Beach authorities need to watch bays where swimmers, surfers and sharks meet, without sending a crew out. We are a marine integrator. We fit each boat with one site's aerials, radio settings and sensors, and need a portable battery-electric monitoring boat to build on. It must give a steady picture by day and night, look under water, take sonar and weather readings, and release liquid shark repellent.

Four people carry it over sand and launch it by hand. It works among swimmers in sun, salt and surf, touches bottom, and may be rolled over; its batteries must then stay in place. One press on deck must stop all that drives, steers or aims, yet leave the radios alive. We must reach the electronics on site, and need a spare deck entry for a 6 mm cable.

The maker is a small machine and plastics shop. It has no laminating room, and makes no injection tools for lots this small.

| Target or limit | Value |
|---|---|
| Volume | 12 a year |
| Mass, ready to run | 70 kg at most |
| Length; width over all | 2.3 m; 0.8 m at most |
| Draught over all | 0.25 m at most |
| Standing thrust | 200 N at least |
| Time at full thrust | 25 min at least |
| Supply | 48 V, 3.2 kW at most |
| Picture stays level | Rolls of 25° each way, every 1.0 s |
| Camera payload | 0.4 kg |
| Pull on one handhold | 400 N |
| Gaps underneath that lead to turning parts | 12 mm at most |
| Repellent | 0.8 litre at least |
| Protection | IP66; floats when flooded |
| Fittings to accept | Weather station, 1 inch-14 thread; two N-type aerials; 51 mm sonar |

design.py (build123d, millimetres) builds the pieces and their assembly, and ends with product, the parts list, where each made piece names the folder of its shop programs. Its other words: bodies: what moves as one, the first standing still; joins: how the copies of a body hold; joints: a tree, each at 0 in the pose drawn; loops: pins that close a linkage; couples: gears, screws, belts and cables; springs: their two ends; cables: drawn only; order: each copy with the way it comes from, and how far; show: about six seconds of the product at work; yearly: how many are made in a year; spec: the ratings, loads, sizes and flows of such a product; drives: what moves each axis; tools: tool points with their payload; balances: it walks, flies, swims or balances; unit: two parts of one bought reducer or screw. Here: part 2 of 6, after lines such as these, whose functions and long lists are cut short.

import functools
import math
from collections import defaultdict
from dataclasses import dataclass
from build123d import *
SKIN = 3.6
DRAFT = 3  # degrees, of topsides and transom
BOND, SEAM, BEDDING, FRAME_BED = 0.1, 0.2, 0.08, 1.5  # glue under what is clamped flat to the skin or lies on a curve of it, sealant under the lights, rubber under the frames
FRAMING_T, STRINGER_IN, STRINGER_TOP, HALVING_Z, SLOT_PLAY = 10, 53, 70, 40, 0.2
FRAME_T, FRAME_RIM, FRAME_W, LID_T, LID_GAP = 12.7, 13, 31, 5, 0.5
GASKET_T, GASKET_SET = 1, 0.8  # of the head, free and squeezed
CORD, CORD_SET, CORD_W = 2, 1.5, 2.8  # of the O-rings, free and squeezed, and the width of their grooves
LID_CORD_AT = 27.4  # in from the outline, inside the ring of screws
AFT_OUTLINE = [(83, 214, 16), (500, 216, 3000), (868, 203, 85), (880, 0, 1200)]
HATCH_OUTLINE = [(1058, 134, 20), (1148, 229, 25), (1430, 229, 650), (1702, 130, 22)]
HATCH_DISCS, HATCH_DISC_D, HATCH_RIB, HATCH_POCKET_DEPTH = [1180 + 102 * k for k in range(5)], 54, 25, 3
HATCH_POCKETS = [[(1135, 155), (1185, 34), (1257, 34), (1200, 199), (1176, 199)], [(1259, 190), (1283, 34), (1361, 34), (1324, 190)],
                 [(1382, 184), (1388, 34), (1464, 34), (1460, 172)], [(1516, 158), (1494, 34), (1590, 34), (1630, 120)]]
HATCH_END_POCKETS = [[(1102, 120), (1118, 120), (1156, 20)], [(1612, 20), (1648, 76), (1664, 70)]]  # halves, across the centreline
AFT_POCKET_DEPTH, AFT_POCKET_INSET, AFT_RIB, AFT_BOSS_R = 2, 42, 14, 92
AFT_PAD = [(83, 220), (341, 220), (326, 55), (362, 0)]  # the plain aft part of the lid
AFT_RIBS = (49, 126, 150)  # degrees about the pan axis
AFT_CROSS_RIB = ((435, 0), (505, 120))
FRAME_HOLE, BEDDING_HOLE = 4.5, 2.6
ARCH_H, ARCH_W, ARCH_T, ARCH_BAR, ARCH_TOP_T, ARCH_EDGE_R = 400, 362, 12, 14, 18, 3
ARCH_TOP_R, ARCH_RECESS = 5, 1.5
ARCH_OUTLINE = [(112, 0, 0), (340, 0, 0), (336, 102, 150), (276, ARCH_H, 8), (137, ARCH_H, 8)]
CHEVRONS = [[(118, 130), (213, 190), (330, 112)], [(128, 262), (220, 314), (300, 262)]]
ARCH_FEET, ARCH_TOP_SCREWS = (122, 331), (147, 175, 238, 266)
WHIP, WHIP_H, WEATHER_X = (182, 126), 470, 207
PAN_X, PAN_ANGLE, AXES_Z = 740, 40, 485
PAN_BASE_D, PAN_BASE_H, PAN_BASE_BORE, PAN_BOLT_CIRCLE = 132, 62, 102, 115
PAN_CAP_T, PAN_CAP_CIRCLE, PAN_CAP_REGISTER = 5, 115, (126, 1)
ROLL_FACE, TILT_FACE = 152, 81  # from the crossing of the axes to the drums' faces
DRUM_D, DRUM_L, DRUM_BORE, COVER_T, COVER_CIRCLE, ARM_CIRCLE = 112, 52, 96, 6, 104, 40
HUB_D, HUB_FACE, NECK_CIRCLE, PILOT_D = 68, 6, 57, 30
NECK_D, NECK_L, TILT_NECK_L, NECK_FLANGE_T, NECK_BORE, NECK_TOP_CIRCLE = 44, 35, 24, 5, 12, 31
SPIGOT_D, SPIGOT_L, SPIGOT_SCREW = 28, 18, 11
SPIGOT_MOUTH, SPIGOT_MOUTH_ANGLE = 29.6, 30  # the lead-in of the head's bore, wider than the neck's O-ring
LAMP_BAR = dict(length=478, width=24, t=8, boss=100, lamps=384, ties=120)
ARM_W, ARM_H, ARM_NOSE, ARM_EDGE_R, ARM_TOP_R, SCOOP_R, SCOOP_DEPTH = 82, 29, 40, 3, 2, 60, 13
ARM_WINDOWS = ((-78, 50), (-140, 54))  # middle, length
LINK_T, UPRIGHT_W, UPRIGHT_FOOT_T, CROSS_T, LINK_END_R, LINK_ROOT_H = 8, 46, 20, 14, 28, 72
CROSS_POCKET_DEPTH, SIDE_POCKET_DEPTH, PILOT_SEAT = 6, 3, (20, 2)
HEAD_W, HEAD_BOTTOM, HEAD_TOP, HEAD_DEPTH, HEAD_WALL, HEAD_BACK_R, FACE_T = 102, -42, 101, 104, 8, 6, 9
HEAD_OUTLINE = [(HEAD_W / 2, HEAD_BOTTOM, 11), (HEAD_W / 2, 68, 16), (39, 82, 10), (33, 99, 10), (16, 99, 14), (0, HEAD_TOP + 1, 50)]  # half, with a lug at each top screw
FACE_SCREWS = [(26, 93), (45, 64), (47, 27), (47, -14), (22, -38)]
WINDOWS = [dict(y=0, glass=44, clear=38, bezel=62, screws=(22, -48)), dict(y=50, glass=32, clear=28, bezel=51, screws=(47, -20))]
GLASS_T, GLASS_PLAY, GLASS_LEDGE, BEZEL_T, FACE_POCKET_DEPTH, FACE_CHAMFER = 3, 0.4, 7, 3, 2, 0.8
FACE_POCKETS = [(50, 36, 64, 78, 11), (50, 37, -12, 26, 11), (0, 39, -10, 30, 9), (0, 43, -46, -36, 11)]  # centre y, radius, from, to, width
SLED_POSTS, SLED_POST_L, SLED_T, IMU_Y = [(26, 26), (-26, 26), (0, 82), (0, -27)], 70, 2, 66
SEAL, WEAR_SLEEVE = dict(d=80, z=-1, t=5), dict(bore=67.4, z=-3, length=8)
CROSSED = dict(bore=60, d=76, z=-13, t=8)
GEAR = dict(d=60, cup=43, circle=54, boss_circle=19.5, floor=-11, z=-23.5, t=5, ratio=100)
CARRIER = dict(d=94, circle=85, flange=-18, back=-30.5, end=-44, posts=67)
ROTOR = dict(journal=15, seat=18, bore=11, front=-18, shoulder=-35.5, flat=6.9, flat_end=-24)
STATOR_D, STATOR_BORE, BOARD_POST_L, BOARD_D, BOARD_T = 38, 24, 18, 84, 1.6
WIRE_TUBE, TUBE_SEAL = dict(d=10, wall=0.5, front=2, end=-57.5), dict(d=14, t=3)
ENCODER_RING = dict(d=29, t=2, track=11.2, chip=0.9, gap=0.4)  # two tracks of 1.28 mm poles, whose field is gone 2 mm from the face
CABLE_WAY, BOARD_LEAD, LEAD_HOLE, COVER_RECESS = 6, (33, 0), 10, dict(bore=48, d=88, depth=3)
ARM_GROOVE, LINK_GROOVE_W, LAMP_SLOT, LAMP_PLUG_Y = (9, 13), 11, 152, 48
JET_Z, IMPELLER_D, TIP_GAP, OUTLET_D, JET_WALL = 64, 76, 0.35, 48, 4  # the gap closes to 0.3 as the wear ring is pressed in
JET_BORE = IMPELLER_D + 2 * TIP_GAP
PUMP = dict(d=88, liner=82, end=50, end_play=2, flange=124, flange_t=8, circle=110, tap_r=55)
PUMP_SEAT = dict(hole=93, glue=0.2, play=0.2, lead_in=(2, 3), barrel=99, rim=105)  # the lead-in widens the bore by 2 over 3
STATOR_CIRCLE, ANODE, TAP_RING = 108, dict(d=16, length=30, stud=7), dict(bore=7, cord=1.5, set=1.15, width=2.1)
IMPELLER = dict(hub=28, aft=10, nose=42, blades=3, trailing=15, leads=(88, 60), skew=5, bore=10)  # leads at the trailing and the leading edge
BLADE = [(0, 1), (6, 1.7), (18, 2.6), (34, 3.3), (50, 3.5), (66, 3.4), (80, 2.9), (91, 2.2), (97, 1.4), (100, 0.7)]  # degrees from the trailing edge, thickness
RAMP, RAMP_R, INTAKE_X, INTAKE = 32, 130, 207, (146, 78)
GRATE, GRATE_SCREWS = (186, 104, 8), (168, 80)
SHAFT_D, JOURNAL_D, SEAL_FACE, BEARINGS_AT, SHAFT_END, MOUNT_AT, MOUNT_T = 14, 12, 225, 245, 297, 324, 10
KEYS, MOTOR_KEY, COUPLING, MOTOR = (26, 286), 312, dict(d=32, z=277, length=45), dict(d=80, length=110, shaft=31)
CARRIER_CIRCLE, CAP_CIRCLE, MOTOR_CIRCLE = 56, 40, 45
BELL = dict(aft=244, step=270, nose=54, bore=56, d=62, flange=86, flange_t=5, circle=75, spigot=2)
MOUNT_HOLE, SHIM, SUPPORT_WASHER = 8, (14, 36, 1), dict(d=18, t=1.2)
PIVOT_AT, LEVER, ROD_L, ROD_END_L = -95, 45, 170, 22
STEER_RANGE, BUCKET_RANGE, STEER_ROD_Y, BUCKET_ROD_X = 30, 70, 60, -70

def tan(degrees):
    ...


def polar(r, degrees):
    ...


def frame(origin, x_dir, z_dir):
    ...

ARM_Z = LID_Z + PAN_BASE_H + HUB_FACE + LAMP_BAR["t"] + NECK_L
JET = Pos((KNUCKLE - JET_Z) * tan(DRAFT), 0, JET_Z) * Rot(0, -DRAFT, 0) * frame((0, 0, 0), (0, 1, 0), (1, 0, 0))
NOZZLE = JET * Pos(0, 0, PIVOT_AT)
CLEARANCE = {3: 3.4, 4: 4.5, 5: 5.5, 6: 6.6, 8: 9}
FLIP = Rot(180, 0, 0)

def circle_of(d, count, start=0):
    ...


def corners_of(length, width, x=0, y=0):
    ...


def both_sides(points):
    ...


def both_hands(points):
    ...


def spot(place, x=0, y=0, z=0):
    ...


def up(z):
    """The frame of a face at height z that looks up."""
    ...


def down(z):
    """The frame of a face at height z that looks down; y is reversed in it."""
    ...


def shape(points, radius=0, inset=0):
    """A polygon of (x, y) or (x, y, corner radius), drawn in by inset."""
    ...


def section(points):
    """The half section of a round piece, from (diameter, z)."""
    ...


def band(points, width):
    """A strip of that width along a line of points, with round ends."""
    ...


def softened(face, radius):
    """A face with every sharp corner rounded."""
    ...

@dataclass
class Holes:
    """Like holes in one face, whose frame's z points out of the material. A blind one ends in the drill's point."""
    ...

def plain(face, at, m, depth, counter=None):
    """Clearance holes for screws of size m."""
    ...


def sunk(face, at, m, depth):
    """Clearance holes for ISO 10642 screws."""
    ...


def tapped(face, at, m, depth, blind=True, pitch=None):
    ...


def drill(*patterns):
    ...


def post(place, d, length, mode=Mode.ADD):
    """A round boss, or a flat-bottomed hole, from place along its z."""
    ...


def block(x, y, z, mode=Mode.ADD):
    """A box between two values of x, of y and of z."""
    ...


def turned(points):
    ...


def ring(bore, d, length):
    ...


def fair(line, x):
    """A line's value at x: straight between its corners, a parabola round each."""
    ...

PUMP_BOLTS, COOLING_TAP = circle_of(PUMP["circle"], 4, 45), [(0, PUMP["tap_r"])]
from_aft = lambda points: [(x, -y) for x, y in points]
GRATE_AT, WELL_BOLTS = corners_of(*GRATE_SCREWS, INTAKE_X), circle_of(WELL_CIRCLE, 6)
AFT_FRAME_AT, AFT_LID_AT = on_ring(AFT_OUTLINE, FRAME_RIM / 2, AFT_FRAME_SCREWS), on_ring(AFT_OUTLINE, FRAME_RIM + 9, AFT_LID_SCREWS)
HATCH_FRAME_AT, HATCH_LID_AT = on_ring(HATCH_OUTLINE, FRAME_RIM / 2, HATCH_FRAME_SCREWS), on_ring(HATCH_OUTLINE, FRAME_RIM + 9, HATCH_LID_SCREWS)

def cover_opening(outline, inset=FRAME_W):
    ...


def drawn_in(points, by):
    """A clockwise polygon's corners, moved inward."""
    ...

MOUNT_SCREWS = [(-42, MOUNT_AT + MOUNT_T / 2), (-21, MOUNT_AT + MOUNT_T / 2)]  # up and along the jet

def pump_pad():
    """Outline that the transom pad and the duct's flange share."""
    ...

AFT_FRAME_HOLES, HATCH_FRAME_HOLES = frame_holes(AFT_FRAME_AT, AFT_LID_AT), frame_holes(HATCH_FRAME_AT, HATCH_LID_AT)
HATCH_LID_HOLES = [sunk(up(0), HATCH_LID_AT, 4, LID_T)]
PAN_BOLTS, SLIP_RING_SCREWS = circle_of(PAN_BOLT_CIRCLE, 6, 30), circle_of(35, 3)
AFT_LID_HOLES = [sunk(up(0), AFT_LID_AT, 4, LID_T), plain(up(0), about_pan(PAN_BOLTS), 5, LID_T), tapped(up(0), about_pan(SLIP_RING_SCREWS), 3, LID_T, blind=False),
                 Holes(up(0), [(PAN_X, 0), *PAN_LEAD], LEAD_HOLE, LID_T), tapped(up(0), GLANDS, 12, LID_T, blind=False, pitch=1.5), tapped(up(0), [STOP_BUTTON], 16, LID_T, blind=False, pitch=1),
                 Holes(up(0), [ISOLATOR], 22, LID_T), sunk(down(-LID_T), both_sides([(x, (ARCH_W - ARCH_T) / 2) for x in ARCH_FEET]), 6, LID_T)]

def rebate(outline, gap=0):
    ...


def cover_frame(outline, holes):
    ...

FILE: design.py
def cover_cord(outline):
    path = cover_opening(outline, LID_CORD_AT).face().outer_wire()
    with BuildPart() as part:
        with BuildSketch(Plane(path @ 0, z_dir=path % 0)):
            Circle(CORD / 2)
        sweep(path=path)
    return part.part


def make_aft_frame():
    return cover_frame(AFT_OUTLINE, AFT_FRAME_HOLES)


def make_hatch_frame():
    return cover_frame(HATCH_OUTLINE, HATCH_FRAME_HOLES)


def bedding(outline, screws):
    """Bonded to deck and frame, it takes up in shear what the deck grows more in the sun, and seals each screw a second time, below the ring under its head"""
    with BuildPart() as part:
        with BuildSketch():
            add(shape(both_sides(outline)))
            add(cover_opening(outline), mode=Mode.SUBTRACT)
            with Locations(screws):
                Circle(BEDDING_HOLE / 2, mode=Mode.SUBTRACT)
        extrude(amount=FRAME_BED)
    return part.part


def make_aft_bedding():
    return bedding(AFT_OUTLINE, AFT_FRAME_AT)


def make_hatch_bedding():
    return bedding(HATCH_OUTLINE, HATCH_FRAME_AT)


def make_aft_seal():
    return cover_cord(AFT_OUTLINE)


def make_hatch_seal():
    return cover_cord(HATCH_OUTLINE)


def hatch_pockets():
    with BuildSketch() as sketch:
        for corners in HATCH_POCKETS:
            add([shape(corners), shape([(x, -y) for x, y in corners])])
        for corners in HATCH_END_POCKETS:
            add(shape(both_sides(corners)))
        with Locations([(x, 0) for x in HATCH_DISCS]):
            Circle(HATCH_DISC_D / 2 + HATCH_RIB, mode=Mode.SUBTRACT)
    return [*(softened(face, 5.5) for face in sketch.faces()), *(Pos(x, 0) * Face(Wire.make_circle(HATCH_DISC_D / 2)) for x in HATCH_DISCS)]


def make_hatch_lid():
    with BuildPart() as part:
        extrude(rebate(HATCH_OUTLINE, LID_GAP), -LID_T)
        extrude(hatch_pockets(), HATCH_POCKET_DEPTH, dir=(0, 0, -1), mode=Mode.SUBTRACT)
        drill(*HATCH_LID_HOLES)
    return part.part


def aft_pockets():
    with BuildSketch() as sketch:
        add(shape([(*p, max(r - AFT_POCKET_INSET, 0)) for p, (_, _, r) in zip(drawn_in(both_sides(AFT_OUTLINE), AFT_POCKET_INSET), both_sides(AFT_OUTLINE))]))
        add(shape(both_sides(AFT_PAD)), mode=Mode.SUBTRACT)
        with Locations((PAN_X, 0)):
            Circle(AFT_BOSS_R, mode=Mode.SUBTRACT)
            for x, y in both_sides([polar(400, angle) for angle in AFT_RIBS]):
                add(band([(0, 0), (x, y)], AFT_RIB), mode=Mode.SUBTRACT)
        add(band([AFT_CROSS_RIB[1], *both_sides(AFT_CROSS_RIB)[::2]], AFT_RIB), mode=Mode.SUBTRACT)
    return [softened(face, 5.5) for face in sketch.faces().sort_by(SortBy.AREA)[1:]]  # the strip ahead of the boss stays plain


def make_aft_lid():
    with BuildPart() as part:
        extrude(rebate(AFT_OUTLINE, LID_GAP), -LID_T)
        extrude(aft_pockets(), AFT_POCKET_DEPTH, dir=(0, 0, -1), mode=Mode.SUBTRACT)
        drill(*AFT_LID_HOLES)
    return part.part


# ================================================================ Arch
ARCH_AFT, ARCH_FORE, ARCH_SPAN = ARCH_OUTLINE[4][0], ARCH_OUTLINE[3][0], ARCH_W - 2 * ARCH_T
ARCH_WEB = 6  # left over the pockets in the top plate's underside
ARCH_SIDE_HOLES = [plain(up(ARCH_T / 2), [(x, ARCH_H - ARCH_TOP_T / 2) for x in ARCH_TOP_SCREWS], 4, ARCH_T),
                   tapped(frame((0, 0, 0), (1, 0, 0), (0, -1, 0)), [(x, 0) for x in ARCH_FEET], 6, 13)]
ARCH_TOP_HOLES = [tapped(up(0), both_sides([WHIP]), 15.875, ARCH_WEB, blind=False, pitch=1.058),  # 5/8-24 of an N bulkhead socket
                  tapped(up(0), [(WEATHER_X, 0)], 25.4, ARCH_TOP_T, blind=False, pitch=1.814),  # 1-14 marine antenna mount
                  *(tapped(frame((0, side * ARCH_SPAN / 2, -ARCH_TOP_T / 2), (1, 0, 0), (0, side, 0)), [(x, 0) for x in ARCH_TOP_SCREWS], 4, 10) for side in (1, -1))]


def arch_windows():
    inner = drawn_in(ARCH_OUTLINE[::-1], ARCH_BAR)
    with BuildSketch() as sketch:
        add(shape([(*p, 136 * (k == 2)) for k, p in enumerate(inner)]))
        with Locations((PAN_X / 2, ARCH_H)):
            Rectangle(PAN_X, 2 * ARCH_TOP_T, mode=Mode.SUBTRACT)
        for chevron in CHEVRONS:
            add(band(chevron, ARCH_BAR - 1), mode=Mode.SUBTRACT)
    return [softened(face, 5) for face in sketch.faces()]


def make_arch_side():
    with BuildPart() as part:
        extrude(shape(ARCH_OUTLINE), ARCH_T / 2, both=True)
        extrude(arch_windows(), ARCH_T, both=True, mode=Mode.SUBTRACT)
        fillet([e for face in part.faces().filter_by(Plane.XY) for e in face.edges() if e.center().Y > 0.1], ARCH_EDGE_R)
        drill(*ARCH_SIDE_HOLES)
    return part.part


def arch_top_pockets(side):
    """Shallow pockets in the top, deep ones underneath, on one side of the weather station."""
    return shape([(ARCH_AFT + 16, side * 36), (ARCH_FORE - 16, side * 36), (ARCH_FORE - 16, side * (ARCH_SPAN / 2 - 18)), (ARCH_AFT + 16, side * (ARCH_SPAN / 2 - 18))], 9)


def arch_top_recesses():
    with BuildSketch() as sketch:
        add([arch_top_pockets(1), arch_top_pockets(-1)])
        with Locations(both_sides([WHIP])):
            Circle(36, mode=Mode.SUBTRACT)
    return [softened(face, 5.5) for face in sketch.faces()]


def make_arch_top():
    with BuildPart() as part:
        block((ARCH_AFT, ARCH_FORE), (-ARCH_SPAN / 2, ARCH_SPAN / 2), (-ARCH_TOP_T, 0))
        fillet(part.edges().filter_by(Axis.Y), ARCH_TOP_R)
        extrude(arch_top_recesses(), ARCH_RECESS, dir=(0, 0, -1), mode=Mode.SUBTRACT)
        extrude([up(-ARCH_TOP_T) * arch_top_pockets(side).face() for side in (1, -1)], ARCH_TOP_T - ARCH_WEB, mode=Mode.SUBTRACT)
        drill(*ARCH_TOP_HOLES)
    return part.part


# ================================================================ Joint drive: pan, roll and tilt share its inside
INNER_FACE, COVER_BACK = CROSSED["z"], -DRUM_L - COVER_T
SEAT_FACE, PILOT_END = INNER_FACE + 0.1, INNER_FACE - 3  # the output bearing stands proud, so that the carrier clamps it; a bore centres the carrier
LINK_BACK = COVER_BACK - LINK_T
BOARD_Z = CARRIER["back"] - BOARD_POST_L - BOARD_T
READ_AT = ENCODER_RING["chip"] + ENCODER_RING["gap"]  # from either face of the board to its ring
ROTOR_END, OUTPUT_RING_Z = BOARD_Z + BOARD_T + READ_AT, BOARD_Z - READ_AT - ENCODER_RING["t"]
NECK_SCREWS, ARM_SCREWS, NECK_TOP_SCREWS = circle_of(NECK_CIRCLE, 12, 15), circle_of(ARM_CIRCLE, 4, 45), circle_of(NECK_TOP_CIRCLE, 4, 45)
CARRIER_SCREWS, COVER_SCREWS, PAN_CAP_SCREWS = circle_of(CARRIER["circle"], 6), circle_of(COVER_CIRCLE, 12)[1:], circle_of(PAN_CAP_CIRCLE, 12, 15)  # the link covers the twelfth place
SPLINE_SCREWS, CUP_SCREWS, BOARD_POSTS = circle_of(GEAR["circle"], 6), circle_of(GEAR["boss_circle"], 8), circle_of(CARRIER["posts"], 4, 45)
PAN_BASE_HOLES = [tapped(down(SEAT_FACE), CARRIER_SCREWS, 4, -PAN_CAP_T - SEAT_FACE, blind=False), tapped(down(-PAN_BASE_H), PAN_BOLTS, 5, 12), tapped(up(-PAN_CAP_T), PAN_CAP_SCREWS, 3, 7)]
PAN_CAP_HOLES = [sunk(up(0), PAN_CAP_SCREWS, 3, PAN_CAP_T)]
DRUM_HOLES = [tapped(down(SEAT_FACE), CARRIER_SCREWS, 4, 8.2), tapped(down(-DRUM_L), COVER_SCREWS, 3, 7)]
COVER_HOLES = [plain(down(COVER_BACK), COVER_SCREWS, 3, COVER_T), tapped(down(COVER_BACK), ARM_SCREWS, 4, COVER_T, blind=False), Holes(down(COVER_BACK), [BOARD_LEAD], LEAD_HOLE, COVER_T)]
HUB_HOLES = [tapped(up(HUB_FACE), NECK_SCREWS, 3, 7.6), tapped(down(GEAR["floor"]), CUP_SCREWS, 3, 8)]
CARRIER_HOLES = [plain(down(CARRIER["flange"]), CARRIER_SCREWS, 4, INNER_FACE - CARRIER["flange"]), plain(down(CARRIER["back"]), SPLINE_SCREWS, 3, GEAR["z"] - CARRIER["back"]),
                 tapped(down(CARRIER["back"]), BOARD_POSTS, 3, 7)]
NECK_HOLES = [plain(up(NECK_FLANGE_T), NECK_SCREWS, 3, NECK_FLANGE_T), tapped(up(NECK_L), NECK_TOP_SCREWS, 5, 12)]
TILT_NECK_HOLES = [NECK_HOLES[0], tapped(frame((-SPIGOT_D / 2, 0, TILT_NECK_L + SPIGOT_SCREW), (0, 1, 0), (-1, 0, 0)), [(0, 0)], 5, (SPIGOT_D - NECK_BORE) / 2 + 1, blind=False)]
# Turned outlines as (diameter, z).
SEAL_TOP, BEARING_TOP = SEAL["z"] + SEAL["t"], CROSSED["z"] + CROSSED["t"]
BEARING_BORE = [(CARRIER["d"] + 0.8, PILOT_END), (CARRIER["d"], PILOT_END + 0.4), (CARRIER["d"], SEAT_FACE), (CROSSED["d"] + 1, SEAT_FACE), (CROSSED["d"], SEAT_FACE + 0.5), (CROSSED["d"], BEARING_TOP)]
SEAL_BORE = [(72, BEARING_TOP), (72, SEAL["z"]), (SEAL["d"], SEAL["z"]), (SEAL["d"], SEAL_TOP - 0.5), (SEAL["d"] + 1, SEAL_TOP), (87, SEAL_TOP), (88, SEAL_TOP - 0.5), (88, 0)]
DRUM_GROOVES, PAN_BASE_GROOVES, GROOVE_W, GROOVE_DEPTH = [-9 - 7 * k for k in range(5)], (-24, -44), 2, 1
BASE_RING, COVER_RING, SPIGOT_RING = dict(bore=123, z=-PAN_BASE_H), dict(bore=93, z=-DRUM_L + 1), dict(bore=25, z=TILT_NECK_L + 2)
PAN_CAP_RING = dict(bore=COVER_RING["bore"], z=-PAN_CAP_T)
CLIP = dict(floor=58.4, t=1.5)  # light snap ring SW 60, with a land of three groove depths beyond it


def groove(d, floor, z, width):
    with Locations(up(z)):
        add(ring(floor, d + 2, width), mode=Mode.SUBTRACT)


def face_groove(seal, x=0, y=0):
    """For an O-ring in a face that looks down."""
    with Locations((x, y, seal["z"])):
        add(ring(seal["bore"] + CORD - CORD_W, seal["bore"] + CORD + CORD_W, CORD_SET), mode=Mode.SUBTRACT)


def make_pan_base():
    register, step = PAN_CAP_REGISTER[0] - 0.04, -PAN_CAP_T - PAN_CAP_REGISTER[1] - 0.2
    with BuildPart() as part:
        revolve(section([*BEARING_BORE, (register - 0.6, -PAN_CAP_T), (register, -PAN_CAP_T - 0.3), (register, step), (PAN_BASE_D, step), (PAN_BASE_D, -PAN_BASE_H), (PAN_BASE_BORE, -PAN_BASE_H), (PAN_BASE_BORE, PILOT_END)]), Axis.Z)
        for z in PAN_BASE_GROOVES:
            groove(PAN_BASE_D, PAN_BASE_D - 2 * GROOVE_DEPTH, z, GROOVE_W)
        face_groove(BASE_RING)
        drill(*PAN_BASE_HOLES)
    return part.part


def make_pan_cap():
    """Holds the output bearing down, and carries the lip seal."""
    register, skirt = PAN_CAP_REGISTER[0], -PAN_CAP_T - PAN_CAP_REGISTER[1]
    with BuildPart() as part:
        revolve(section([*SEAL_BORE, (PAN_BASE_D - 3, 0), (PAN_BASE_D, -1.5), (PAN_BASE_D, skirt), (register, skirt), (register, -PAN_CAP_T)]), Axis.Z)
        face_groove(PAN_CAP_RING)
        drill(*PAN_CAP_HOLES)
    return part.part


def make_drum():
    with BuildPart() as part:
        revolve(section([*BEARING_BORE, *SEAL_BORE, (DRUM_D - 6, 0), (DRUM_D, -3), (DRUM_D, -DRUM_L), (DRUM_BORE + 1, -DRUM_L), (DRUM_BORE, -DRUM_L + 1), (DRUM_BORE, PILOT_END)]), Axis.Z)
        for z in DRUM_GROOVES:
            groove(DRUM_D, DRUM_D - 2 * GROOVE_DEPTH, z, GROOVE_W)
        drill(*DRUM_HOLES)
    return part.part


def make_drum_cover():
    spigot, top, seat, shoulder = DRUM_BORE - 0.06, -DRUM_L + 5.5, TUBE_SEAL["d"], COVER_BACK + TUBE_SEAL["t"]
    with BuildPart() as part:
        revolve(section([(seat + 0.6, COVER_BACK), (DRUM_D - 2, COVER_BACK), (DRUM_D, COVER_BACK + 1), (DRUM_D, -DRUM_L), (spigot, -DRUM_L), (spigot, top - 0.5), (spigot - 1, top), (88, top),
                         (88, -DRUM_L), (ENCODER_RING["d"] + 2, -DRUM_L), (ENCODER_RING["d"] + 2, shoulder + 0.8), (11, shoulder + 0.8), (11, shoulder), (seat, shoulder), (seat, COVER_BACK + 0.3)]), Axis.Z)
        groove(spigot - 1, COVER_RING["bore"], COVER_RING["z"], CORD_W)
        with Locations(down(-DRUM_L)):  # room for the board's pins and its supply plug
            add(ring(COVER_RECESS["bore"], COVER_RECESS["d"], COVER_RECESS["depth"]), mode=Mode.SUBTRACT)
        drill(*COVER_HOLES)
    return part.part


def make_hub():
    """The seal runs on a hard sleeve, which is pressed onto the land up to its shoulder."""
    journal, end, tube = CROSSED["bore"] + 0.01, INNER_FACE - 4, WIRE_TUBE["d"] + 0.05
    land, shoulder = WEAR_SLEEVE["bore"] + 0.08, WEAR_SLEEVE["z"] + WEAR_SLEEVE["length"]
    with BuildPart() as part:
        revolve(section([(tube, HUB_FACE - 2), (PILOT_D, HUB_FACE - 2), (PILOT_D, HUB_FACE), (HUB_D - 1, HUB_FACE), (HUB_D, HUB_FACE - 0.5), (HUB_D, shoulder), (land, shoulder), (land, WEAR_SLEEVE["z"]),
                         (HUB_D - 2, BEARING_TOP + 1), (64, BEARING_TOP + 1), (64, BEARING_TOP), (journal, BEARING_TOP), (journal, end + 0.5), (journal - 1, end), (GEAR["cup"] + 4, end), (GEAR["cup"] + 4, GEAR["floor"]), (tube, GEAR["floor"])]), Axis.Z)
        groove(journal, CLIP["floor"], INNER_FACE - CLIP["t"] - 0.1, CLIP["t"] + 0.1)
        drill(*HUB_HOLES)
    return part.part


def make_gear_carrier():
    """Clamps the output bearing, and carries the circular spline, the rotor's bearings and the stator. It is tightened while the gear runs, which takes out its pilot's play."""
    c, seat = CARRIER, ROTOR["shoulder"]
    with BuildPart() as part:
        revolve(section([(70, INNER_FACE), (c["d"] - 0.06, INNER_FACE), (c["d"] - 0.06, c["flange"]), (76, c["flange"]), (76, c["back"]), (46, c["back"]), (46, c["end"]), (STATOR_D + 1, c["end"]),
                         (STATOR_D + 0.04, c["end"] + 0.5), (STATOR_D + 0.04, seat), (24.8, seat), (23.99, seat + 0.4), (23.99, seat + 10), (21.5, seat + 10), (21.5, GEAR["z"] - 0.8), (GEAR["cup"] + 3, GEAR["z"] - 0.8),
                         (GEAR["cup"] + 3, GEAR["z"]), (GEAR["d"] + 0.03, GEAR["z"]), (GEAR["d"] + 0.03, GEAR["z"] + 4), (GEAR["d"] + 1, GEAR["z"] + 4.5), (70, GEAR["z"] + 4.5)]), Axis.Z)
        drill(*CARRIER_HOLES)
    return part.part


def make_rotor_shaft():
    r, journal, step = ROTOR, ROTOR["journal"] + 0.01, ROTOR_END + ENCODER_RING["t"]
    with BuildPart() as part:
        revolve(section([(r["bore"], r["front"]), (journal - 0.8, r["front"]), (journal, r["front"] - 0.4), (journal, r["shoulder"]), (r["seat"], r["shoulder"]), (r["seat"], step + 0.4),
                         (r["seat"] - 0.8, step), (r["journal"], step), (r["journal"], ROTOR_END + 0.3), (r["journal"] - 0.6, ROTOR_END), (r["bore"], ROTOR_END)]), Axis.Z)
        block((r["flat"], journal), (-journal, journal), (r["flat_end"], r["front"]), Mode.SUBTRACT)  # drives the wave generator
    return part.part


def make_wire_tube():
    """Turns with the hub, and keeps the cable off the rotor."""
    return ring(WIRE_TUBE["d"] - 2 * WIRE_TUBE["wall"], WIRE_TUBE["d"], WIRE_TUBE["front"] - WIRE_TUBE["end"])


def make_joint_board():
    """It goes onto the carrier on the bench, where the motor's plug is in reach; the notches pass the carrier's screws."""
    with BuildPart() as part:
        with BuildSketch():
            Circle(BOARD_D / 2)
            Circle(6, mode=Mode.SUBTRACT)
            with Locations(BOARD_POSTS):
                Circle(1.6, mode=Mode.SUBTRACT)
            with Locations(CARRIER_SCREWS):
                Circle(4, mode=Mode.SUBTRACT)
        extrude(amount=BOARD_T)
    return part.part


def neck_foot(length):
    return [(NECK_BORE, -1.8), (PILOT_D - 0.8, -1.8), (PILOT_D - 0.04, -1.4), (PILOT_D - 0.04, 0), (HUB_D, 0), (HUB_D, NECK_FLANGE_T - 0.5), (HUB_D - 1, NECK_FLANGE_T), (NECK_D, NECK_FLANGE_T), (NECK_D, length)]


def make_neck():
    with BuildPart() as part:
        revolve(section([*neck_foot(NECK_L), (19.96, NECK_L), (19.96, NECK_L + 1.4), (19.2, NECK_L + 1.8), (NECK_BORE, NECK_L + 1.8)]), Axis.Z)
        drill(*NECK_HOLES)
    return part.part


def make_tilt_neck():
    spigot, end = SPIGOT_D - 0.04, TILT_NECK_L + SPIGOT_L
    with BuildPart() as part:
        revolve(section([*neck_foot(TILT_NECK_L), (spigot, TILT_NECK_L), (spigot, end - 1), (spigot - 1, end), (NECK_BORE, end)]), Axis.Z)
        groove(spigot, SPIGOT_RING["bore"], SPIGOT_RING["z"], CORD_W)
        drill(*TILT_NECK_HOLES)
    return part.part


# ================================================================ Gimbal arms and lamp bar
ARM_TAIL, UPRIGHT_L = -ROLL_FACE + LINK_BACK, AXES_Z - ARM_Z - ARM_H
UPRIGHT_WAY = COVER_BACK - 0.5  # where the cable runs down the upright
CROSS_Z, CROSS_END = HUB_FACE + NECK_L, TILT_FACE - COVER_BACK
SIDE_END = ROLL_FACE - CROSS_Z
UPRIGHT_SCREWS, CROSS_SCREWS = (-15, 15), (-27, -11, 11, 27)
ARM_WAY = [(0, 0), (-26, 0), (-44, 33), (-172, 33), (-192, 0), (-ROLL_FACE + UPRIGHT_WAY, 0)]  # cable groove underneath
SCOOP_END = ARM_TAIL + UPRIGHT_FOOT_T + 40
UPRIGHT_GROOVE, CROSS_GROOVE = band([(0, 0), (DRUM_D / 2 - 4, 0)], LINK_GROOVE_W), band([(0, 0), (0, CROSS_END)], CABLE_WAY + 1)  # for the cables
SIDE_GROOVE = shape(both_sides([(-LINK_GROOVE_W / 2, LINK_GROOVE_W / 2), (SIDE_END - 1.5, LINK_GROOVE_W / 2)]), 2.5)
LAMP_BAR_HOLES = [plain(up(LAMP_BAR["t"]), NECK_SCREWS, 3, LAMP_BAR["t"])]
PAN_ARM_HOLES = [plain(up(ARM_H), NECK_TOP_SCREWS, 5, ARM_H, counter=(10, ARM_H - 10)), Holes(down(0), ARM_WAY[-1:], LEAD_HOLE, ARM_H),
                 plain(down(0), [(ARM_TAIL + UPRIGHT_FOOT_T / 2, y) for y in UPRIGHT_SCREWS], 5, ARM_H, counter=(10, 14))]
UPRIGHT_FOOT = frame((UPRIGHT_L, 0, 0), (0, 0, 1), (1, 0, 0))
UPRIGHT_HOLES = [sunk(down(LINK_BACK), ARM_SCREWS, 4, LINK_T), tapped(UPRIGHT_FOOT, [(LINK_BACK + UPRIGHT_FOOT_T / 2, y) for y in UPRIGHT_SCREWS], 5, 12),
                 Holes(UPRIGHT_FOOT, [(UPRIGHT_WAY, 0)], LEAD_HOLE, UPRIGHT_L - 50, blind=True)]
CROSS_ARM_HOLES = [plain(up(CROSS_Z + CROSS_T), NECK_TOP_SCREWS, 5, CROSS_T, counter=(10, 5.5)),
                   tapped(frame((0, CROSS_END, CROSS_Z + CROSS_T / 2), (1, 0, 0), (0, 1, 0)), [(x, 0) for x in CROSS_SCREWS], 4, 10)]
SIDE_ARM_HOLES = [UPRIGHT_HOLES[0], plain(down(LINK_BACK), [(SIDE_END - CROSS_T / 2, y) for y in CROSS_SCREWS], 4, LINK_T)]
LAMPS = [(0, side * LAMP_BAR["lamps"] / 2) for side in (1, -1)]


def make_lamp_bar():
    with BuildPart() as part:
        with BuildSketch():
            RectangleRounded(LAMP_BAR["width"], LAMP_BAR["length"], 3)
            Circle(LAMP_BAR["boss"] / 2)
            fillet(vertices().filter_by(lambda v: abs(v.Y) < LAMP_BAR["boss"]), 20)
            Circle(PILOT_D / 2 + 0.1, mode=Mode.SUBTRACT)
            SlotOverall(LAMP_SLOT, CABLE_WAY, rotation=90, mode=Mode.SUBTRACT)  # the lamp leads pass under the neck, and their plugs lie here
            with Locations(LAMPS):
                Circle(CLEARANCE[8] / 2, mode=Mode.SUBTRACT)
        extrude(amount=LAMP_BAR["t"])
        drill(*LAMP_BAR_HOLES)
    return part.part


def make_pan_arm():
    """Scooped along its top, so that the head can roll over it."""
    with BuildPart() as part:
        extrude(shape(both_sides([(ARM_TAIL, ARM_W / 2), (ARM_NOSE, ARM_W / 2)]), 4), ARM_H)
        fillet(part.faces().sort_by(Axis.Z)[0].edges(), ARM_EDGE_R)
        fillet(part.faces().sort_by(Axis.Z)[-1].edges(), ARM_TOP_R)
        add(arm_scoop(), mode=Mode.SUBTRACT)
        extrude(arm_windows(), ARM_H, mode=Mode.SUBTRACT)
        extrude(band(ARM_WAY, ARM_GROOVE[0]), ARM_GROOVE[1], mode=Mode.SUBTRACT)
        post(up(0), *PILOT_SEAT, Mode.SUBTRACT)
        drill(*PAN_ARM_HOLES)
    return part.part


def arm_windows():
    with BuildSketch() as sketch:
        for x, length in ARM_WINDOWS:
            with Locations((x, 0)):
                RectangleRounded(length, 52, 14)
    return sketch.sketch


def arm_scoop():
    """The scoop runs out at the back in a ball of its own radius."""
    with BuildPart() as part:
        with BuildSketch(Plane.XY.offset(ARM_H - SCOOP_DEPTH + SCOOP_R)):
            SlotCenterPoint(((SCOOP_END + 2 * ARM_NOSE) / 2, 0), (SCOOP_END, 0), 2 * SCOOP_R)
            split(bisect_by=Plane.XZ)
        revolve(axis=Axis((0, 0, ARM_H - SCOOP_DEPTH + SCOOP_R), (1, 0, 0)), revolution_arc=360)
    return part.part


def link_outline(points):
    """A link: round about its drum's axis, then along x through the half outline given."""
    with BuildSketch() as sketch:
        Circle(LINK_END_R)
        add(shape(both_sides([(0, points[0][1], 0), *points[1:]])))
        fillet(vertices().filter_by(lambda v: abs(math.hypot(v.X, v.Y) - LINK_END_R) < 1e-4 and v.X > 0 and abs(v.Y) > 1), 10)
    return sketch.sketch


def make_upright():
    half = UPRIGHT_W / 2
    with BuildPart() as part:
        extrude(up(LINK_BACK) * link_outline([(0, half), (UPRIGHT_L - 4, half, 14), (UPRIGHT_L - 4, ARM_W / 2 - 3, 0), (UPRIGHT_L, ARM_W / 2 - 3, 0)]), UPRIGHT_FOOT_T)
        post(up(COVER_BACK), DRUM_D + 4, UPRIGHT_FOOT_T, Mode.SUBTRACT)
        extrude(up(COVER_BACK) * UPRIGHT_GROOVE, -CABLE_WAY, mode=Mode.SUBTRACT)
        drill(*UPRIGHT_HOLES)
    return part.part


def cross_arm_pockets():
    return [shape(both_hands([(15, 30), (19, 68)]), 6), shape(both_hands([(19, 76), (27, CROSS_END - 17)]), 6)]


def make_cross_arm():
    with BuildPart() as part:
        with BuildSketch(Plane.XY.offset(CROSS_Z)):
            Circle(NECK_D / 2 + 2)
            add(shape(both_hands([(NECK_D / 2 + 2, 0, 0), (NECK_D / 2 + 2, 30, 100), (LINK_ROOT_H / 2, CROSS_END, 0)])))
        extrude(amount=CROSS_T)
        extrude([up(CROSS_Z + CROSS_T) * p.face() for p in cross_arm_pockets()], -CROSS_POCKET_DEPTH, mode=Mode.SUBTRACT)
        extrude(up(CROSS_Z) * CROSS_GROOVE, CABLE_WAY, mode=Mode.SUBTRACT)
        post(up(CROSS_Z), *PILOT_SEAT, Mode.SUBTRACT)
        drill(*CROSS_ARM_HOLES)
    return part.part


def side_arm_pockets():
    return [shape([(x, side * y) for x, y in corners], 2.5) for side in (1, -1) for corners in ([(28, 7), (56, 7), (56, 17), (28, 17)], [(62, 7), (94, 7), (94, 27), (62, 18)])]


def make_side_arm():
    with BuildPart() as part:
        extrude(up(LINK_BACK) * link_outline([(0, 22), (54, 22, 40), (SIDE_END - CROSS_T, LINK_ROOT_H / 2, 10), (SIDE_END, LINK_ROOT_H / 2, 0)]), LINK_T)
        extrude([up(LINK_BACK) * p.face() for p in side_arm_pockets()], SIDE_POCKET_DEPTH, mode=Mode.SUBTRACT)
        extrude(up(COVER_BACK) * SIDE_GROOVE, -CABLE_WAY, mode=Mode.SUBTRACT)
        drill(*SIDE_ARM_HOLES)
    return part.part


# ================================================================ Camera head: x to port, y up, z along the line of sight
FACE_Z, HEAD_BACK = HEAD_DEPTH / 2, -HEAD_DEPTH / 2
FACE_BACK = FACE_Z - FACE_T
HEAD_FRONT, HEAD_FLOOR, SLED_Z = FACE_BACK - GASKET_SET, HEAD_BACK + 4, FACE_BACK - SLED_POST_L
WINDOW_CORD, WINDOW_SET = 1.5, 1.15
RIM_SCREWS = both_hands(FACE_SCREWS)
BEZEL_SCREWS = both_hands([(x, w["y"] + y) for w in WINDOWS for x, y in (polar(w["bezel"] / 2 - 4, angle) for angle in w["screws"])])
HEAD_HOLES = [tapped(up(HEAD_FRONT), RIM_SCREWS, 3, 8), plain(up(HEAD_FRONT), [(HEAD_W / 2 - SPIGOT_SCREW, 0)], 5, HEAD_FRONT - 10, counter=(10, HEAD_FRONT - 23)),
              Holes(frame((HEAD_W / 2, 0, 0), (0, 1, 0), (1, 0, 0)), [(0, 0)], SPIGOT_D, SPIGOT_L, reamed=True)]

FACE_HOLES = [plain(up(FACE_Z), RIM_SCREWS, 3, FACE_T), tapped(up(FACE_Z), BEZEL_SCREWS, 3, 6), tapped(down(FACE_BACK), from_aft(SLED_POSTS), 3, 5.8)]
CAMERA_SCREWS = [[(x, w["y"]) for x in (-12, 12)] for w in WINDOWS]


def head_outline():
    return shape(both_hands(HEAD_OUTLINE))


def head_room():
    """Leaves a thick port wall for the neck's spigot"""
    half, boss, floor = HEAD_W / 2 - HEAD_WALL, HEAD_W / 2 - SPIGOT_L, HEAD_BOTTOM + HEAD_WALL
    return shape([(-half, floor), (boss, floor), (boss, 24), (half - 3, 40), (half - 3, 66), (18, HEAD_TOP - 11), (-18, HEAD_TOP - 11), (3 - half, 66), (-half, 40, 200)], 11)


def make_head():
    with BuildPart() as part:
        extrude(up(HEAD_BACK) * head_outline(), HEAD_FRONT - HEAD_BACK)
        fillet(part.faces().sort_by(Axis.Z)[0].edges(), HEAD_BACK_R)
        extrude(up(HEAD_FLOOR) * head_room(), HEAD_DEPTH, mode=Mode.SUBTRACT)
        drill(*HEAD_HOLES)
        with Locations(HEAD_HOLES[2].face):  # leads the neck's O-ring in
            depth = (SPIGOT_MOUTH - SPIGOT_D) / 2 / tan(SPIGOT_MOUTH_ANGLE)
            Cone(SPIGOT_D / 2, SPIGOT_MOUTH / 2, depth, align=(Align.CENTER, Align.CENTER, Align.MAX), mode=Mode.SUBTRACT)
    return part.part


def make_head_gasket():
    with BuildPart() as part:
        with BuildSketch():
            add(head_outline())
            add(head_room(), mode=Mode.SUBTRACT)
            with Locations(RIM_SCREWS):
                Circle(CLEARANCE[3] / 2, mode=Mode.SUBTRACT)
        extrude(amount=GASKET_T)
    return part.part


def face_pockets():
    arcs = [(Edge.make_circle(r, Plane.XY.shift_origin((0, y, 0)), a, b), width) for y, r, start, end, width in FACE_POCKETS for a, b in ((start, end), (180 - end, 180 - start))]
    with BuildSketch() as sketch:
        for arc, width in arcs:
            SlotArc(arc, width)
    return sketch.faces()


def make_face_plate():
    with BuildPart() as part:
        extrude(up(FACE_BACK) * head_outline(), FACE_T)
        chamfer(part.faces().sort_by(Axis.Z)[-1].edges(), FACE_CHAMFER)
        extrude([up(FACE_Z - FACE_POCKET_DEPTH) * face for face in face_pockets()], FACE_T, dir=(0, 0, 1), mode=Mode.SUBTRACT)
        for w in WINDOWS:
            post(Pos(0, w["y"], FACE_Z - GLASS_T - WINDOW_SET), w["glass"] + GLASS_PLAY, FACE_T, Mode.SUBTRACT)
            post(Pos(0, w["y"], FACE_BACK), w["glass"] - GLASS_LEDGE, FACE_T, Mode.SUBTRACT)
        drill(*FACE_HOLES)
    return part.part


def make_bezel():
    with BuildPart() as part:
        with BuildSketch():
            for w in WINDOWS:
                with Locations((0, w["y"])):
                    Circle(w["bezel"] / 2)
            fillet(vertices().filter_by(lambda v: 10 < v.Y < 40), 14)
            for w in WINDOWS:
                with Locations((0, w["y"])):
                    Circle(w["clear"] / 2, mode=Mode.SUBTRACT)
            with Locations(BEZEL_SCREWS):
                Circle(CLEARANCE[3] / 2, mode=Mode.SUBTRACT)
        extrude(amount=BEZEL_T)
    return part.part


def make_sled():
    """Carries both cameras behind the face plate"""
    with BuildPart() as part:
        with BuildSketch():
            add(shape(both_hands([(20, -32), (31, 12), (31, 62), (10, 88)]), 5))
            with Locations(*SLED_POSTS, *CAMERA_SCREWS[0], *CAMERA_SCREWS[1]):
                Circle(CLEARANCE[3] / 2, mode=Mode.SUBTRACT)
            with Locations((0, 26)):
                SlotOverall(30, 10, mode=Mode.SUBTRACT)
        extrude(amount=SLED_T)
    return part.part


# ================================================================ Waterjet: x to port, y up, z forward along the shaft
PAD_AT = SKIN + BOND
DUCT_AT = PAD_AT + FRAMING_T
DUCT_FLANGE_T, STATOR_AT = 10, -PUMP["flange_t"]
SEAT_START, SEAT_END = 0.3, PUMP["end"] + PUMP["end_play"]  # the housing stops on its flange alone
STATOR_BACK = STATOR_AT - 8
PUMP_RING, CARRIER_RING = dict(bore=85, z=36), dict(bore=38, z=SEAL_FACE)
STATOR_SPIGOT, NOTCH = STATOR_AT + 3, (6, 3)
LINER_AT = STATOR_SPIGOT + 0.2
LINER_END, TAIL_D, BUSH_D, BUSH_L, KEY = PUMP["end"] - 4, 8, 14, 20, (3, 16)
KEYWAY_W, KEYWAY_DEPTH, HUB_KEYWAY = KEY[0] - 0.02, 1.8, 1.4  # DIN 6885, P9 in the shaft
BEARINGS_END, BOSS_D, BARREL_D, CAP_OUTSIDE, SHAFT_SEAL = BEARINGS_AT + 20, 70, 47, 46, dict(d=26, z=SEAL_FACE + 1, t=12)
CARRIER_BOLTS, CAP_SCREWS, MOTOR_SCREWS = circle_of(CARRIER_CIRCLE, 4, 45), circle_of(CAP_CIRCLE, 4), circle_of(MOTOR_CIRCLE, 4, 45)
STATOR_SCREWS, STATOR_DOWELS, ANODES = circle_of(STATOR_CIRCLE, 4, 22.5), circle_of(STATOR_CIRCLE, 2, 67.5), circle_of(STATOR_CIRCLE, 2, 157.5)
DOWEL, BELL_SCREWS, MOUNT_HALF = (4, 12), circle_of(BELL["circle"], 4, 45), STRINGER_IN - SHIM[2]
PUMP_HOLES = [plain(down(STATOR_AT), PUMP_BOLTS, 6, PUMP["flange_t"]), tapped(up(0), COOLING_TAP, 6, PUMP["flange_t"], blind=False, pitch=0.75),
              tapped(down(STATOR_AT), from_aft(STATOR_SCREWS), 5, PUMP["flange_t"], blind=False), tapped(down(STATOR_AT), from_aft(ANODES), 6, PUMP["flange_t"], blind=False),
              Holes(down(STATOR_AT), from_aft(STATOR_DOWELS), DOWEL[0] - 0.02, PUMP["flange_t"], reamed=True)]
STATOR_HOLES = [Holes(up(STATOR_AT), STATOR_DOWELS, DOWEL[0] + 0.02, STATOR_AT - STATOR_BACK, reamed=True)]
BELL_HOLES = [plain(down(MOUNT_AT - BELL["flange_t"]), BELL_SCREWS, 4, BELL["flange_t"]),
              *(Holes(up(z) * Rot(0, 0, angle) * Pos(BELL["d"] / 2, 0) * Rot(0, 90, 0), [(0, 0)], 9, 4) for z, angle in ((MOTOR_KEY, 0), (KEYS[1], -90)))]  # to the coupling's set screw, and a drain
BEARING_CARRIER_HOLES = [plain(up(SEAL_FACE + 8), CARRIER_BOLTS, 4, 8), tapped(up(BEARINGS_END), CAP_SCREWS, 3, 8),
                         Holes(up(BEARINGS_AT - 5) * Pos(0, -BARREL_D / 2) * Rot(90, 0, 0), [(0, 0)], 3, 14)]  # the last drains what passes the seal
CAP_HOLES = [plain(up(4), CAP_SCREWS, 3, 4)]
MOUNT_HOLES = [plain(down(BELL["spigot"]), MOTOR_SCREWS, 5, MOUNT_T - BELL["spigot"]), tapped(down(0), BELL_SCREWS, 4, MOUNT_T, blind=False),
               *(tapped(frame((side * MOUNT_HALF, 0, MOUNT_T / 2), (0, 1, 0), (side, 0, 0)), [(y, 0) for y, _ in MOUNT_SCREWS], 5, 12) for side in (1, -1))]
GRATE_HOLES = [sunk(down(-GRATE[2]), corners_of(*GRATE_SCREWS), 4, GRATE[2])]
INSERT_D, INSERT_L, LUG, EAR, PIN_L = 5, 8, 46.7, 40, 7
CHEEK_IN, CHEEK_T, LEVER_DEPTH, LEVER_POST = 57, 6, 16, 19
CLEVIS, BUCKET_BOLT = dict(ear=6.5, play=0.5, height=18, throat=17), dict(d=8, hole=8.3, thread=9)
FORK_IN, FORK_OUT = CHEEK_IN - CLEVIS["play"] - CLEVIS["ear"], CHEEK_IN + CHEEK_T + CLEVIS["play"] + CLEVIS["ear"]


def duct_passage(wall):
    """From the round pump inlet down the ramp to the intake, in the boat's frame."""
    size, turn, step = JET_BORE + 2 * wall, RAMP + DRAFT, 15
    bend = lambda angle: JET * Pos(0, -RAMP_R, PUMP["end"] + 5) * Rot(angle, 0, 0) * Pos(0, RAMP_R, 0)
    places = [JET * up(PUMP["end"] + 5 - step), *(bend(turn * k / 5) for k in range(6)), *(bend(turn) * up(step * k) for k in range(1, 12))]
    radii = [(0, JET_BORE / 2 - 1, 0), (2, JET_BORE / 2 - 1, 1), (8, 10, 2), (len(places), 10, 0)]
    return Solid.make_loft([place * shape(both_hands(both_sides([(size / 2, size / 2)])), fair(radii, k) + wall).face().outer_wire() for k, place in enumerate(places)])


def make_duct():
    floor = SKIN + BOND
    with BuildPart() as part:
        extrude(JET * up(DUCT_AT) * pump_pad(), DUCT_FLANGE_T, dir=JET.z_axis.direction)
        post(JET * up(DUCT_AT), PUMP_SEAT["barrel"], PUMP["end"] + 6 - DUCT_AT)
        add(duct_passage(JET_WALL))
        post(JET * up(135), 40, SEAL_FACE - 135)
        post(JET * up(SEAL_FACE - 12), BOSS_D, 12)
        block((spot(JET, z=170).X, spot(JET, z=SEAL_FACE - 4).X), (-3, 3), (floor, JET_Z))
        extrude(Pos(INTAKE_X, 0, floor) * shape(both_hands(both_sides([(GRATE[0] / 2, STRINGER_IN - 1)])), 10), 10)
        block((0, 400), (-100, 100), (-200, floor), Mode.SUBTRACT)
        add(duct_passage(0), mode=Mode.SUBTRACT)
        post(JET * up(DUCT_AT), PUMP_SEAT["hole"], SEAT_END - DUCT_AT, Mode.SUBTRACT)
        post(JET * up(100), SHAFT_D + 2, SEAL_FACE, Mode.SUBTRACT)
        post(JET * up(SEAL_FACE - 5.5), 32.2, 6, Mode.SUBTRACT)
        for x, y in PUMP_BOLTS:
            post(JET * Pos(x, y, DUCT_AT), 15, DUCT_FLANGE_T + 6)
            post(JET * Pos(x, y, DUCT_AT), 7, DUCT_FLANGE_T + 2.5, Mode.SUBTRACT)  # for M6 inserts; blind, as the bolts are wet
        post(JET * Pos(*COOLING_TAP[0], DUCT_AT), 6.3, DUCT_FLANGE_T, Mode.SUBTRACT)
        for place in DUCT_INSERTS:
            post(place * FLIP, INSERT_D, INSERT_L + 0.5, Mode.SUBTRACT)
    return part.part


DUCT_INSERTS = [*(JET * Pos(x, y, SEAL_FACE) for x, y in CARRIER_BOLTS), *(Pos(x, y, SKIN + BOND) * FLIP for x, y in GRATE_AT)]


def make_pump_seat():
    """A turned sleeve, bonded through skin and pad into the duct. It lines the three up, and gives the housing's O-ring a smooth bore with a lead-in."""
    d, bore, (wider, length) = PUMP_SEAT["hole"] - 2 * PUMP_SEAT["glue"], PUMP["d"] + PUMP_SEAT["play"], PUMP_SEAT["lead_in"]
    return turned([(bore + wider, SEAT_START), (d, SEAT_START), (d, SEAT_END - 1), (d - 1.5, SEAT_END), (bore, SEAT_END), (bore, SEAT_START + length)])


def make_grate():
    with BuildPart() as part:
        with BuildSketch(Plane.XY.offset(-GRATE[2])):
            RectangleRounded(*GRATE[:2], 10)
            with GridLocations(0, 13.4, 1, 6):
                SlotOverall(INTAKE[0], 10.4, mode=Mode.SUBTRACT)
        extrude(amount=GRATE[2])
        drill(*GRATE_HOLES)
    return part.part


def make_pump_housing():
    p = PUMP
    with BuildPart() as part:
        revolve(section([(p["liner"] + 1, STATOR_AT), (p["flange"] - 1, STATOR_AT), (p["flange"], STATOR_AT + 0.5), (p["flange"], 0), (p["d"], 0), (p["d"], p["end"] - 1.5), (p["d"] - 1.5, p["end"]),
                         (JET_BORE, p["end"]), (JET_BORE, LINER_END), (p["liner"], LINER_END), (p["liner"], STATOR_AT + 0.5)]), Axis.Z)
        groove(p["d"], PUMP_RING["bore"], PUMP_RING["z"], CORD_W)
        drill(*PUMP_HOLES)
    return part.part


def make_wear_ring():
    """Shut in between the housing's shoulder and the stator, whose lug in the notch keeps it from turning when cold water shrinks it."""
    d = PUMP["liner"] + 0.09
    with BuildPart() as part:
        revolve(section([(JET_BORE, LINER_AT), (d, LINER_AT), (d, LINER_END - 1), (d - 1.5, LINER_END), (JET_BORE, LINER_END)]), Axis.Z)
        block((0, d), (-NOTCH[0] / 2, NOTCH[0] / 2), (LINER_AT, LINER_AT + NOTCH[1]), Mode.SUBTRACT)
    return part.part


def screwed(outline):
    """Sections along a blade, whose lead grows toward its trailing edge. They pass beside the axis, which sweeps the edges back. outline gives one from its middle's level and its thickness."""
    i, sweep = IMPELLER, BLADE[-1][0]
    level = lambda angle: i["trailing"] + angle / 360 * (i["leads"][0] + (i["leads"][1] - i["leads"][0]) * angle / sweep / 2)
    return Solid.make_loft([Rot(0, 0, angle) * (Plane.XZ.offset(-i["skew"]) * outline(level(angle), thickness)).face().outer_wire() for angle, thickness in BLADE])


def blade_section(middle, thickness):
    root, tip = math.sqrt((IMPELLER["hub"] / 2) ** 2 - IMPELLER["skew"] ** 2), IMPELLER_D / 2 + 4
    z, top = middle - thickness / 2, middle + thickness / 2
    return shape([(root - 3, z - 1.5, 0), (root - 0.3, z - 1.5, 0), (root + 0.1, z, 1.5), (tip, z, 0), (tip, top, 0), (root + 0.1, top, 1.5), (root - 0.3, top + 1.5, 0), (root - 3, top + 1.5, 0)])


def impeller_body(tip_d):
    i = IMPELLER
    with BuildPart() as part:
        revolve(section([(0, i["aft"]), (i["hub"], i["aft"]), (i["hub"], i["nose"] - 1.5), (i["hub"] - 8, i["nose"]), (0, i["nose"])]), Axis.Z)
        blade = screwed(blade_section) & Solid.make_cylinder(tip_d / 2, i["nose"])
        with PolarLocations(0, i["blades"]):
            add(blade)
    return part.part


def make_impeller():
    with BuildPart() as part:
        add(impeller_body(IMPELLER_D))
        post(up(0), IMPELLER["bore"], PUMP["end"], Mode.SUBTRACT)
        block((0, IMPELLER["bore"] / 2 + HUB_KEYWAY), (-KEY[0] / 2, KEY[0] / 2), (0, PUMP["end"]), Mode.SUBTRACT)  # DIN 6885 keyway
    return part.part


SEAT_D, THREAD_END, TAIL_END = IMPELLER["bore"] - 0.02, IMPELLER["aft"] - 13, STATOR_AT - BUSH_L + 1
NUT_END, SHOULDER = BEARINGS_END + 9, BEARINGS_AT - SUPPORT_WASHER["t"]


def make_key(width=KEY[0]):
    with BuildPart() as part:
        with BuildSketch(Plane.YZ.offset(SEAT_D / 2 - KEYWAY_DEPTH)):
            SlotOverall(KEY[1], width, rotation=90)
        extrude(amount=KEY[0])
    return part.part


def make_shaft():
    """M10 x 1 behind the impeller, M12 x 1 ahead of the bearings, which bear on a support washer."""
    tail, d = TAIL_D - 0.05, JOURNAL_D
    with BuildPart() as part:
        revolve(section([(0, TAIL_END), (tail - 1, TAIL_END), (tail, TAIL_END + 0.5), (tail, THREAD_END), (8.6, THREAD_END), (SEAT_D, THREAD_END + 0.7), (SEAT_D, IMPELLER["nose"]),
                         (SHAFT_D - 1, IMPELLER["nose"]), (SHAFT_D, IMPELLER["nose"] + 1), (SHAFT_D, SHOULDER), (d + 0.01, SHOULDER), (d + 0.01, BEARINGS_END - 2), (d, BEARINGS_END - 1),
                         (d, NUT_END - 0.7), (d - 1.4, NUT_END), (SEAT_D, NUT_END), (SEAT_D, SHAFT_END - 0.5), (SEAT_D - 1, SHAFT_END), (0, SHAFT_END)]), Axis.Z)
        for z in KEYS:
            add(up(z) * make_key(KEYWAY_W), mode=Mode.SUBTRACT)
    return part.part


def make_bearing_carrier():
    s, face = SHAFT_SEAL, SEAL_FACE
    with BuildPart() as part:
        revolve(section([(s["d"] + 1, face - 5), (31.2, face - 5), (32, face - 4.5), (32, face), (BOSS_D, face), (BOSS_D, face + 8), (BARREL_D, face + 8), (BARREL_D, BEARINGS_END), (33, BEARINGS_END), (32, BEARINGS_END - 0.5),
                         (32, BEARINGS_AT), (27, BEARINGS_AT), (27, BEARINGS_AT - 3), (20, BEARINGS_AT - 3), (20, s["z"] + s["t"]), (s["d"], s["z"] + s["t"]), (s["d"], face - 4.5)]), Axis.Z)
        face_groove(CARRIER_RING)
        drill(*BEARING_CARRIER_HOLES)
    return part.part


def make_bearing_cap():
    """Smaller than the carrier by more than it can shift on its screws, so that the bell housing passes it."""
    with BuildPart() as part:
        revolve(section([(27, 0), (CAP_OUTSIDE, 0), (CAP_OUTSIDE, 3.8), (CAP_OUTSIDE - 0.4, 4), (27, 4)]), Axis.Z)
        drill(*CAP_HOLES)
    return part.part


def make_motor_mount():
    with BuildPart() as part:
        extrude(shape(both_hands([(MOUNT_HALF, -60, 2), (MOUNT_HALF, 8, 10), (30, 44, 20)])), MOUNT_T)
        post(up(0), 30, MOUNT_T, Mode.SUBTRACT)  # the motor's pilot
        post(up(0), BELL["d"], BELL["spigot"], Mode.SUBTRACT)  # and the bell housing's
        with BuildSketch():
            with Locations((0, -46)):
                SlotOverall(56, 16)
        extrude(amount=MOUNT_T, mode=Mode.SUBTRACT)
        drill(*MOUNT_HOLES)
    return part.part


def make_bell_housing():
    """Slides over the bearing carrier, and so sets the motor in line with the shaft before its mount is shimmed to the stringers. It also guards the coupling."""
    b, socket, spigot = BELL, BARREL_D + 0.04, BELL["d"] - 0.04
    flange, end = MOUNT_AT - b["flange_t"], MOUNT_AT + b["spigot"] - 0.2
    with BuildPart() as part:
        revolve(section([(socket + 1.6, b["aft"]), (b["nose"], b["aft"]), (b["nose"], b["step"] - 6), (b["d"], b["step"] - 2), (b["d"], flange), (b["flange"], flange), (b["flange"], MOUNT_AT), (spigot, MOUNT_AT),
                         (spigot, end - 0.4), (spigot - 0.8, end), (b["bore"], end), (b["bore"], b["step"] + 2), (socket, b["step"] - 2), (socket, b["aft"] + 0.8)]), Axis.Z)
        drill(*BELL_HOLES)
    return part.part


def make_mount_shim():
    """Chosen by thickness to fill the gap to the stringer."""
    with BuildPart() as part:
        with BuildSketch():
            RectangleRounded(*SHIM[:2], 3)
            with GridLocations(0, MOUNT_SCREWS[1][0] - MOUNT_SCREWS[0][0], 1, 2):
                Circle(CLEARANCE[5] / 2, mode=Mode.SUBTRACT)
        extrude(amount=SHIM[2])
    return part.part


across = lambda x: Pos(x, 0, 0) * Rot(0, math.copysign(90, x), 0)  # a face at x that looks away from the middle
above = lambda y: Pos(0, y, 0) * Rot(math.copysign(90, -y), 0, 0)
NOZZLE_INSERTS = [*(NOZZLE * above(side * EAR) for side in (1, -1)), NOZZLE * Pos(LEVER, 0, 0) * above(STEER_ROD_Y - PIN_L / 2)]
BUCKET_LEVER = Rot(90 - BUCKET_RANGE / 2, 0, 0) * Pos(0, 0, -LEVER) * across(BUCKET_ROD_X + PIN_L / 2)
